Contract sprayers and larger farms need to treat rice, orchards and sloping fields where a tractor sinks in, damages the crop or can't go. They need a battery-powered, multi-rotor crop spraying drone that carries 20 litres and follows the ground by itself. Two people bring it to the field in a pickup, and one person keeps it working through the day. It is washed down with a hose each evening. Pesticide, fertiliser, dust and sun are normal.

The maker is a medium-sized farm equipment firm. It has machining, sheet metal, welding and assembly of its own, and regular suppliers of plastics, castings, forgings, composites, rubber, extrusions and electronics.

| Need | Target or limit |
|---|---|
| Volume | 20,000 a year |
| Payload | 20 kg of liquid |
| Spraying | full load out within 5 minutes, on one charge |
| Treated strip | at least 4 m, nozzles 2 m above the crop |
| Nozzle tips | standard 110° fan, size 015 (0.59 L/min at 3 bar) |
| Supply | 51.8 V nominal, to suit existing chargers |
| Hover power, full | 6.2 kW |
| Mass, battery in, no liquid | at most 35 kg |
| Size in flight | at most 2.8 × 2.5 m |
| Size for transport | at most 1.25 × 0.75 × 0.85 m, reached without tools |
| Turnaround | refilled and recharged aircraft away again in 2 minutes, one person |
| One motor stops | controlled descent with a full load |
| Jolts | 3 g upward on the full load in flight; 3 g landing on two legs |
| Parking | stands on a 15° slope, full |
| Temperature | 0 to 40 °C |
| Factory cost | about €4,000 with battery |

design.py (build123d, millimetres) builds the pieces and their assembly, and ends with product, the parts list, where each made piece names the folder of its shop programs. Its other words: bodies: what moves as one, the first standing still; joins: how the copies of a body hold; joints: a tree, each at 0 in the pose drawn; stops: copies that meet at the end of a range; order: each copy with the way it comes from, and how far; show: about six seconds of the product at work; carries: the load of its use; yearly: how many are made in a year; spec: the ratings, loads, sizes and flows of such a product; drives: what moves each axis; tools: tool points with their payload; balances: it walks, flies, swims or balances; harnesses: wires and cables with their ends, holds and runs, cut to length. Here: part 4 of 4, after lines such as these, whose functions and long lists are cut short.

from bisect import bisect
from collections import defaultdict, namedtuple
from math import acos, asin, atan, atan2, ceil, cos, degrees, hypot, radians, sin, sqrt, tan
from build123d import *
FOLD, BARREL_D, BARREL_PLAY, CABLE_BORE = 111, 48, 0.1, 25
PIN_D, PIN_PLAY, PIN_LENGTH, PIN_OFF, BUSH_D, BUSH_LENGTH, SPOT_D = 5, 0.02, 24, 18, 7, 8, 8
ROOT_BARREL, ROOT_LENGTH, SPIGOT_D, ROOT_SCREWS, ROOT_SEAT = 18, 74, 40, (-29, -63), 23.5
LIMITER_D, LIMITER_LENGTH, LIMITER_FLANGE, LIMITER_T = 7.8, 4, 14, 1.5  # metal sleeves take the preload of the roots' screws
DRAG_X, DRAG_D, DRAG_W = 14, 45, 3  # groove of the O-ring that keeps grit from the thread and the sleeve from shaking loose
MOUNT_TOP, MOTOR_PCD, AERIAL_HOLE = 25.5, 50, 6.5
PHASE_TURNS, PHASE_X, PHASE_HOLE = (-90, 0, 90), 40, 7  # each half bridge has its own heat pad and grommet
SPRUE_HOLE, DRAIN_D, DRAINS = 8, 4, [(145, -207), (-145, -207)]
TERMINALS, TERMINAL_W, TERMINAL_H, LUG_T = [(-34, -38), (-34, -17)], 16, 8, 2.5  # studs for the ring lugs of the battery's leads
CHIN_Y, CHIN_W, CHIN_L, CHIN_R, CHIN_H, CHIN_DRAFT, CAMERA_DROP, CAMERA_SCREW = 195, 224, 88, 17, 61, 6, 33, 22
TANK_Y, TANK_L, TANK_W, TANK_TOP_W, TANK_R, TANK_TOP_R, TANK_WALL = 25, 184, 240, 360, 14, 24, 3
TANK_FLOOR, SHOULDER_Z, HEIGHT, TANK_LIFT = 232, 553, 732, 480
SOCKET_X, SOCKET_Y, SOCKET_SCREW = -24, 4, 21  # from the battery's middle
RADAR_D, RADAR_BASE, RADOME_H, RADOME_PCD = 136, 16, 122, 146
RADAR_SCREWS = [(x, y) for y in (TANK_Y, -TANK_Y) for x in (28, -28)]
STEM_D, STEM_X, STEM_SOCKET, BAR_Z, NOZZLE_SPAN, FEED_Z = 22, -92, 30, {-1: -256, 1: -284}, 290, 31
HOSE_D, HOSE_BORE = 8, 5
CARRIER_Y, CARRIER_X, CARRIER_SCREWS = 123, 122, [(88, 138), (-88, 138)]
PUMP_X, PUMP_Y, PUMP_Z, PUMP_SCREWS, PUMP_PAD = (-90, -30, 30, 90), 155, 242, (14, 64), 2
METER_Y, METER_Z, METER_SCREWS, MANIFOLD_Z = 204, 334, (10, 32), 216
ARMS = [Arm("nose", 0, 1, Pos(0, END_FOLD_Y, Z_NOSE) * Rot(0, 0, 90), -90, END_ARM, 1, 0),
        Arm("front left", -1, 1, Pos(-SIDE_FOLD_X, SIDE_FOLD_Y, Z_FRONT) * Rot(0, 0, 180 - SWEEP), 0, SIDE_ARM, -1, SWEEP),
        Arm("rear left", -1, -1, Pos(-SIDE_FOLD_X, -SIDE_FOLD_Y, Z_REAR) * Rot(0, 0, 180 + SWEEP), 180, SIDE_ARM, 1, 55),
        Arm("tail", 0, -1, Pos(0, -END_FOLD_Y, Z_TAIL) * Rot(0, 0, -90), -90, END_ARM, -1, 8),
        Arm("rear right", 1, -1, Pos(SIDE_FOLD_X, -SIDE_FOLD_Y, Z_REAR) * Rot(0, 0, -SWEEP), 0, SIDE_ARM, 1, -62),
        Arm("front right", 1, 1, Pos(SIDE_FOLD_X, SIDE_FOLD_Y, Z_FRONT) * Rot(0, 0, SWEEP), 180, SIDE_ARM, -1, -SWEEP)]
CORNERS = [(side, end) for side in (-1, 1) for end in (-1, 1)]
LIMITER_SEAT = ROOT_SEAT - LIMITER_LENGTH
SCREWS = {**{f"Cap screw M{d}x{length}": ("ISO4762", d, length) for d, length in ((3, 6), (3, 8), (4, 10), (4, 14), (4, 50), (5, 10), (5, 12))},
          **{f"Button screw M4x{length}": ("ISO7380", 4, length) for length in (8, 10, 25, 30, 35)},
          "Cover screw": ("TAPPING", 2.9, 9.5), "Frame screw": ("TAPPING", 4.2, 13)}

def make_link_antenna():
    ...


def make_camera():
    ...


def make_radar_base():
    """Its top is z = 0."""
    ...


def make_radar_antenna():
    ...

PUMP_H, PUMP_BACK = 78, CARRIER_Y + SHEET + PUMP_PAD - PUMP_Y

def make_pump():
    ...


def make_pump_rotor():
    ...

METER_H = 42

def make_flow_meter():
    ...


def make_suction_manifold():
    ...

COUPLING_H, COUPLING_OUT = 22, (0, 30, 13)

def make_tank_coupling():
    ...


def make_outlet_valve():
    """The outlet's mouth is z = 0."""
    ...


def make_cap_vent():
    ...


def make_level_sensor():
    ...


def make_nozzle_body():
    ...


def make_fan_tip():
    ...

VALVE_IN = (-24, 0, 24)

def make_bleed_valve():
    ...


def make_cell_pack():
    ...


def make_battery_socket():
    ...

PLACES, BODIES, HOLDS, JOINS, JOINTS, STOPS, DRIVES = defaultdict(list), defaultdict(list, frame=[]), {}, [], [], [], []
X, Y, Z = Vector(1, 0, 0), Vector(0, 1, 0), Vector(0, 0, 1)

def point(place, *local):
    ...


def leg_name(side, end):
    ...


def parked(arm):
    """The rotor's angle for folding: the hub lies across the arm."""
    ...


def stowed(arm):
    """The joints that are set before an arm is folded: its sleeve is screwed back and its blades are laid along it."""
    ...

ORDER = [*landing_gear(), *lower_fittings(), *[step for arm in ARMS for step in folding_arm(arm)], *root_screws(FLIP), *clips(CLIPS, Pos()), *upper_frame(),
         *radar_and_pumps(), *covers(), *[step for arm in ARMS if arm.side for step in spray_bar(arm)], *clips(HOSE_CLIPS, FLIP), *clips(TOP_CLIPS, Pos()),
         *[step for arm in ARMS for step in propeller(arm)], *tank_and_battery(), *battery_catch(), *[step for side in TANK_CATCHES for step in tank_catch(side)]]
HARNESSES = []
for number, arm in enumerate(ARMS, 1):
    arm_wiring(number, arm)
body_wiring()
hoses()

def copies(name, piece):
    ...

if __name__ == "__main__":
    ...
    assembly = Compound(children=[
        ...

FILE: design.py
        *copies("Link antenna", make_link_antenna()),  # Link antenna
        *copies("Camera", make_camera()),  # Camera
        *copies("Radar base", make_radar_base()),  # Radar base
        *copies("Radar antenna", make_radar_antenna()),  # Radar antenna
        *copies("Pump", make_pump()),  # Pump
        *copies("Pump rotor", make_pump_rotor()),  # Pump rotor
        *copies("Flow meter", make_flow_meter()),  # Flow meter
        *copies("Suction manifold", make_suction_manifold()),  # Suction manifold
        *copies("Tank coupling", make_tank_coupling()),  # Tank coupling
        *copies("Outlet valve", make_outlet_valve()),  # Outlet valve
        *copies("Cap vent", make_cap_vent()),  # Cap vent
        *copies("Level sensor", make_level_sensor()),  # Level sensor
        *copies("Bleed valve", make_bleed_valve()),  # Bleed valve
        *copies("Nozzle body", make_nozzle_body()),  # Nozzle body
        *copies("Fan tip", make_fan_tip()),  # Fan tip
        *copies("Cell pack", make_cell_pack()),  # Cell pack
        *copies("Battery socket", make_battery_socket()),  # Battery socket
    ])


def made(material, finish, **more):
    return {"material": material, "finish": finish, **more}


def bought(name, material, finish, grams, *threads):
    return {"bought": name, "material": material, "finish": finish, "grams": grams, **({"threads": threads} if threads else {})}


def thread(male, d, pitch, start, end):
    return {"male": male, "d": d, "pitch": pitch, "from": list(start), "to": list(end)}


NYLON, ALLOY, TUBING, CASTING, PLATE = "PA6-GF30", "aluminium 7075-T6", "aluminium 6061-T6", "aluminium A380", "aluminium 5052-H32"
LIGHT, DARK, BLACK, WHITE, SILVER, GRAPHITE = "#c4c6ce plastic", "#3a3c42 plastic", "#1c1d20 plastic", "#f4f4f2 plastic", "aluminium", "#55575f anodised aluminium"
MOTOR = "frameless outrunner motor set, stator 100 x 15, 75 rpm/V, 51.8 V 2400 W"
PUMP = "sealed diaphragm pump with brushless motor and driver, FKM diaphragm, 51.8 V 30 W, 1.5 L/min at 3 bar and 1500 rpm"
RADAR = "rotating 24 GHz radar with motor and angle sensor, CAN, 12 V 12 W"
NOZZLE = "anti-drip nozzle with two M4 inserts, bayonet cap, gasket and 110-015 fan tip"  # the cap sets the slot 10 degrees off the bar
ROOT_THREADS = [thread(False, 5, 0.8, X * x + out * LIMITER_SEAT, X * x + out * CABLE_BORE / 2) for x in ROOT_SCREWS for out in (Y, -Y, Z, -Z)]

MADE = {
    "Lower frame shell": made(NYLON, LIGHT), "Upper frame shell": made(NYLON, LIGHT),
    "Side arm tube": made(TUBING, SILVER), "End arm tube": made(TUBING, SILVER),
    "CCW blade": made(NYLON, "#9a9ca2 plastic"), "CW blade": made(NYLON, "#9a9ca2 plastic"),
    "Nose shell": made("ASA", WHITE), "Chin cover": made("ASA", DARK), "Avionics deck": made(PLATE, SILVER), "Module damper": made("silicone", "grey rubber"),
    "Arm root": made(ALLOY, GRAPHITE, threads=ROOT_THREADS), "Arm knuckle": made(ALLOY, GRAPHITE),
    "Lock sleeve": made(TUBING, GRAPHITE), "Red lock sleeve": made(TUBING, "#d8505a anodised aluminium", folder="lock_sleeve"),
    "Side motor pod": made(NYLON, BLACK), "End motor pod": made(NYLON, BLACK),
    "Tube bung": made("rubber EPDM", "black rubber"), "Motor mount": made(CASTING, "#6c6e76 paint"), "Thermal pad": made("silicone", "grey rubber"),
    "Clamp cap": made(CASTING, SILVER), **{name: made("foam", "black foam") for name in ("Pod gasket", "Mouth seal", "Nose gasket", "Chin gasket", "Cable comb")},  # closed-cell EPDM
    "Front lamp lens": made("PC", "#e0281e plastic", folder="lamp_lens"), "Rear lamp lens": made("PC", "#2c3a32 plastic", folder="lamp_lens"),
    "Drive board": made("FR4", "green"), "Power board": made("FR4", "green"), "Spray board": made("FR4", "green"),  # varnished, in sealed and drained housings
    "Motor base": made(CASTING, SILVER), "Motor bell": made(CASTING, "#a8aab4 paint"), "Bearing spacer": made("stainless steel 303", "stainless steel"),
    "Motor shaft": made("stainless steel 303", "stainless steel"), "Propeller hub": made(TUBING, SILVER), "Blade clamp": made(TUBING, SILVER),
    **{leg_name(*corner): made(TUBING, SILVER) for corner in CORNERS}, "Skid": made(ALLOY, SILVER), "Crossbar": made(TUBING, SILVER),
    "Skid tee": made(CASTING, "#c4c6ce paint"), "Crossbar tee": made(CASTING, "#c4c6ce paint"), "Skid pad": made("rubber EPDM", "grey rubber"),
    "Radar tray": made(PLATE, GRAPHITE), "Radome": made("ASA", "#c3cbd4 plastic"), "Pump carrier": made(PLATE, GRAPHITE), "Pump pad": made("rubber EPDM", "black rubber"),
    "Tank": made("HDPE", "#f6f3e4 plastic"), "Filler cap": made("PP", WHITE), "Tank pad": made("foam", "black foam"), "Pack foam": made("foam", "black foam"),
    "Tank catch": made(NYLON, DARK), "Strainer": made("PP", WHITE), "Cap gasket": made("rubber EPDM", "black rubber"),
    "Front stem": made(TUBING, SILVER), "Rear stem": made(TUBING, SILVER), "Nozzle bar": made(TUBING, SILVER), "Bar tee": made(NYLON, LIGHT),
    **{name: made("TPU", "#e6e8e4 plastic", tube=HOSE_D) for name in ("Long nozzle hose", "Short nozzle hose", "Pump hose")},
    "Battery case": made("aluminium 6063-T6", SILVER), "Battery lid": made("PC-ABS V0", WHITE), "Battery base": made("PC-ABS V0", DARK),
    "Battery bumper": made("rubber EPDM", "black rubber"), "Battery handle": made(TUBING, SILVER), "Battery cradle": made(PLATE, GRAPHITE), "Battery catch": made(NYLON, DARK)}

BOUGHT = {
    # Machine screws and pegs that have no lock nut carry a thread-locking patch
    **{name: {"bought": f"{kind} {'' if kind == 'TAPPING' else 'M'}{d}x{length}", "finish": "stainless steel"} for name, (kind, d, length) in SCREWS.items()},
    **{name: {"bought": size, "finish": "stainless steel"} for name, size in (
        ("Lock nut M4", "ISO10511 M4"), ("Lock nut M6", "ISO7040 M6"), ("Fine nut M10", "ISO4035 M10x1"), ("Thin nut M6", "ISO4035 M6"), ("Tube peg", "ISO4026 M5x5"))},
    "Bearing outer ring": {"bought": "BEARING 6001"}, "Bearing inner ring": {"bought": "BEARING 6001"},  # stainless, sealed on both sides
    "Clinch nut": {"bought": "CLINCH M4"}, "Catch insert": {"bought": "INSERT M4x8"}, "Radome seal": {"bought": "ORING 128x2"}, "Sleeve ring": {"bought": f"ORING {DRAG_D}x2"},
    "Fold pin": bought(f"hardened parallel pin {PIN_D} h8 x {PIN_LENGTH}", "stainless steel 420", "stainless steel", 3.7),
    "Root limiter": bought(f"headed compression limiter for M5, {LIMITER_D} x {LIMITER_LENGTH}, head {LIMITER_FLANGE}", "stainless steel 303", "stainless steel", 2.3),
    "Fold bush": bought(f"bronze-backed PTFE plain bush {PIN_D} x {BUSH_D} x {BUSH_LENGTH}", "phosphor bronze", "bronze", 1.1),
    "Shaft lock nut": bought("self-locking slotted nut GUK M10 x 0.75 with nylon insert", "stainless steel 304", "stainless steel", 7, thread(False, 10, 0.75, (0, 0, 0), (0, 0, 7.6))),
    "Blade washer": bought("glass-filled PTFE thrust washer 8 x 26 x 1", "PTFE", WHITE, 1),
    "Thrust washer": bought("hardened thrust washer 8 x 21 x 1", "stainless steel 420", "stainless steel", 2.3),
    "Disc spring": bought("disc spring 20 x 8.2 x 0.6, free height 1.3, 300 N at 1.0", "stainless spring steel 301", "stainless steel", 1.2),
    "Wave spring": bought("wave spring 8 x 5, free height 2.8, 30 N at 1.7", "stainless spring steel 301", "stainless steel", 0.1),
    "Ear clamp": bought("stepless ear hose clamp 7.0 to 8.7", "stainless steel 304", "stainless steel", 0.8),
    "Blade bolt": bought("shoulder screw ISO 7379, 8 x 16, M6, class 12.9, zinc flake coated, with locking patch", "alloy steel 42CrMo4", "zinc steel", 13.5, thread(True, 6, 1, (0, 0, -16), (0, 0, -27))),
    "Catch screw": bought("shoulder screw 5 x 6, M4, with locking patch", "stainless steel 304", "stainless steel", 3, thread(True, 4, 0.7, (0, 0, -6), (0, 0, -13))),
    **{f"Clip {bore}": bought(f"nylon P-clip {bore}", "PA6", BLACK, 1) for bore in (8, 10, 17)},
    "Grommet": bought("rubber grommet for an 18 hole, bore 14", "rubber EPDM", "black rubber", 1),
    "Phase grommet": bought(f"silicone grommet for a {PHASE_HOLE} hole, bore 3.6", "silicone", "black rubber", 0.4),
    "Blanking plug": bought(f"snap-in rubber plug for a {AERIAL_HOLE} hole", "rubber EPDM", "black rubber", 0.4),
    "Drain valve": bought(f"snap-in duckbill drain for a {DRAIN_D} hole", "silicone", "black rubber", 0.1),
    "Front lamp": bought("sealed red LED lamp 14 with leads, 12 V 1 W", "PC", "#e0281e plastic", 3),
    "Rear lamp": bought("sealed green LED lamp 14 with leads, 12 V 1 W", "PC", "#1ea040 plastic", 3),
    "Motor stator": bought(MOTOR, "copper", "copper", 345), "Magnet ring": bought(MOTOR, "steel DC01", "#62646e paint", 150),
    "Flight controller": bought("sealed flight controller with two supply inputs, two CAN ports, twin IMU, barometers, compass and RTK receiver, 12 V 6 W", TUBING, GRAPHITE, 110),
    "Radio module": bought("sealed 2.4/5.8 GHz control and video radio, 12 V 5 W", TUBING, GRAPHITE, 90),
    "Satellite antenna": bought("helical RTK antenna with M10 stud and coax lead", "ASA", LIGHT, 30, thread(True, 10, 1, (0, 0, 0), (0, 0, -10))),
    "Link antenna": bought("2.4/5.8 GHz rod antenna with gasket, M6 stud and U.FL jack", "ASA", LIGHT, 12, thread(True, 6, 1, (0, 0, 0), (0, 0, 7))),
    "Camera": bought("sealed FPV camera with two lamps, 12 V 6 W", TUBING, BLACK, 90, *[thread(False, 3, 0.5, (x, 0, 0), (x, 0, 8)) for x in (CAMERA_SCREW, -CAMERA_SCREW)]),
    "Radar base": bought(RADAR, CASTING, DARK, 260, *[thread(False, 4, 0.7, (x, y, 0), (x, y, -10)) for x, y in RADAR_SCREWS],
                         *[thread(False, 3, 0.5, *(point(Rot(0, 0, a), RADOME_PCD / 2, 0, z) for z in (-RADAR_BASE, 8 - RADAR_BASE))) for a in range(45, 360, 90)]),
    "Radar antenna": bought(RADAR, "PC", DARK, 140),
    "Pump": bought(PUMP, "PP", BLACK, 190, *[thread(False, 4, 0.7, (0, PUMP_BACK, z), (0, PUMP_BACK + 8, z)) for z in PUMP_SCREWS]),
    "Pump rotor": bought(PUMP, TUBING, GRAPHITE, 45),
    "Flow meter": bought("four-channel electromagnetic flow meter, CAN, 12 V 2 W", "PP", BLACK, 220,
                         *[thread(False, 4, 0.7, (s * CARRIER_X, 0, z), (s * (CARRIER_X - 8), 0, z)) for s in (1, -1) for z in METER_SCREWS]),
    "Suction manifold": bought("push-in manifold, 12 to 4 x 10", "acetal (POM)", DARK, 60),
    "Tank coupling": bought("floating dry-break probe 18 with push-in outlet 12", "PP", BLACK, 30),
    "Outlet valve": bought("self-closing tank valve for a probe 18, with filter, FKM lip seal and gasket", "PP", BLACK, 35),
    "Cap vent": bought("snap-in breather valve 12 with gasket", "PP", LIGHT, 1),
    "Level sensor": bought("capacitive level switch with lead, 12 V 0.1 W", "PP", BLACK, 25, *[thread(False, 3, 0.5, (0, y, 0), (0, y, 8)) for y in (9, -9)]),
    "Bleed valve": bought("two-way bleed valve with pipe collar, push-in inlet 8", "PA6", LIGHT, 30),
    "Nozzle body": bought(NOZZLE, "PA6", WHITE, 22, *[thread(False, 4, 0.7, Y * s * STEM_D / 2, Y * s * (STEM_D / 2 - 6)) for s in (1, -1)]),
    "Fan tip": bought(NOZZLE, "acetal (POM)", WHITE, 6),
    "Cell pack": bought("sealed lithium polymer cell pack 14S, 51.8 V 18 Ah, with management board, protection, fuse, thermistor, power switch and blade plug", "PC", DARK, 4900),
    "Power terminal": bought("tinned board terminal with M6 stud and 36 pins, 300 A", "brass C360", "zinc steel", 18, thread(True, 6, 1, (0, 0, TERMINAL_H), (0, 0, TERMINAL_H + 11))),
    "Battery socket": bought("floating blade socket, 80 V 300 A, with CAN contacts and leads", "PBT-GF30 V0", BLACK, 80,
                             *[thread(False, 4, 0.7, (x, 0, 0), (x, 0, -8)) for x in (SOCKET_SCREW, -SOCKET_SCREW)])}


def flow(start, end, bar, bore):
    return {"of": "water", "bar": bar, "bore": bore, "in": point(PLACES[start[0]][0], *start[1:]), "out": point(PLACES[end[0]][0], *end[1:])}


# The liquid's way, between the hoses of the harnesses
FLOWS = [flow(("Tank", 0, 0, TANK_FLOOR), ("Tank coupling", 0, COUPLING_OUT[1] - 2, COUPLING_OUT[2]), 0, 6),
         flow(("Suction manifold", 0, -20, 0), ("Flow meter", PUMP_X[0], 0, METER_H + 8), 3, 3),
         flow(("Bleed valve", VALVE_IN[0], 0, VALVE_IN[2] - 2), ("Fan tip", 0, 0, -29), 3, 3)]


def show(turns=4):
    spraying = {arm.name + " rotor": arm.spin * 360 * turns + parked(arm) for arm in ARMS}
    spraying |= {"radar scan": 180 * turns} | {f"pump {n}": 360 * turns for n in (1, 2, 3, 4)}
    stow = {name: value for arm in ARMS for name, value in stowed(arm).items() if "sleeve" in name or "blade" in name}
    folds = [stow, *({arm.name + " arm": FOLD for arm in ARMS if arm.end == end} for end in (-1, 1))]
    return [{"move": spraying, "seconds": 3.5, "steady": True}, *({"move": move, "seconds": 0.7} for move in folds),
            *({"move": dict.fromkeys(move, 0), "seconds": 0.5} for move in reversed(folds))]


product = {
    "name": "Six-rotor crop spraying drone, 20 litres",
    "yearly": 20000,
    "pieces": {name: {"folder": name.lower().replace(" ", "_"), **piece} for name, piece in MADE.items()} | BOUGHT,
    "bodies": BODIES, "joins": JOINS, "joints": JOINTS, "stops": STOPS, "drives": DRIVES, "order": ORDER, "harnesses": HARNESSES,
    "balances": True,
    "tools": [{"on": "Tank-1", "at": [0, TANK_Y, 480], "payload_kg": 20}],
    "show": show(),
    "carries": [{"on": ["Tank-1"], "newtons": 200}],
    "spec": {"grams": 27500,
             "size": [2509, 2213, HEIGHT], "volts": 51.8, "watts": 6200, "flows": FLOWS,
             "loads": [{"on": "Motor mount-2", "newtons": 200, "way": [0, 0, 1], "at": point(PLACES["Motor mount"][1], 0, 0, MOUNT_TOP)},  # proof load of a long arm
                       {"on": "Tank-1", "newtons": 640, "way": [0, 0, 1]}]},  # a jolt throws the full tank against its catches
}
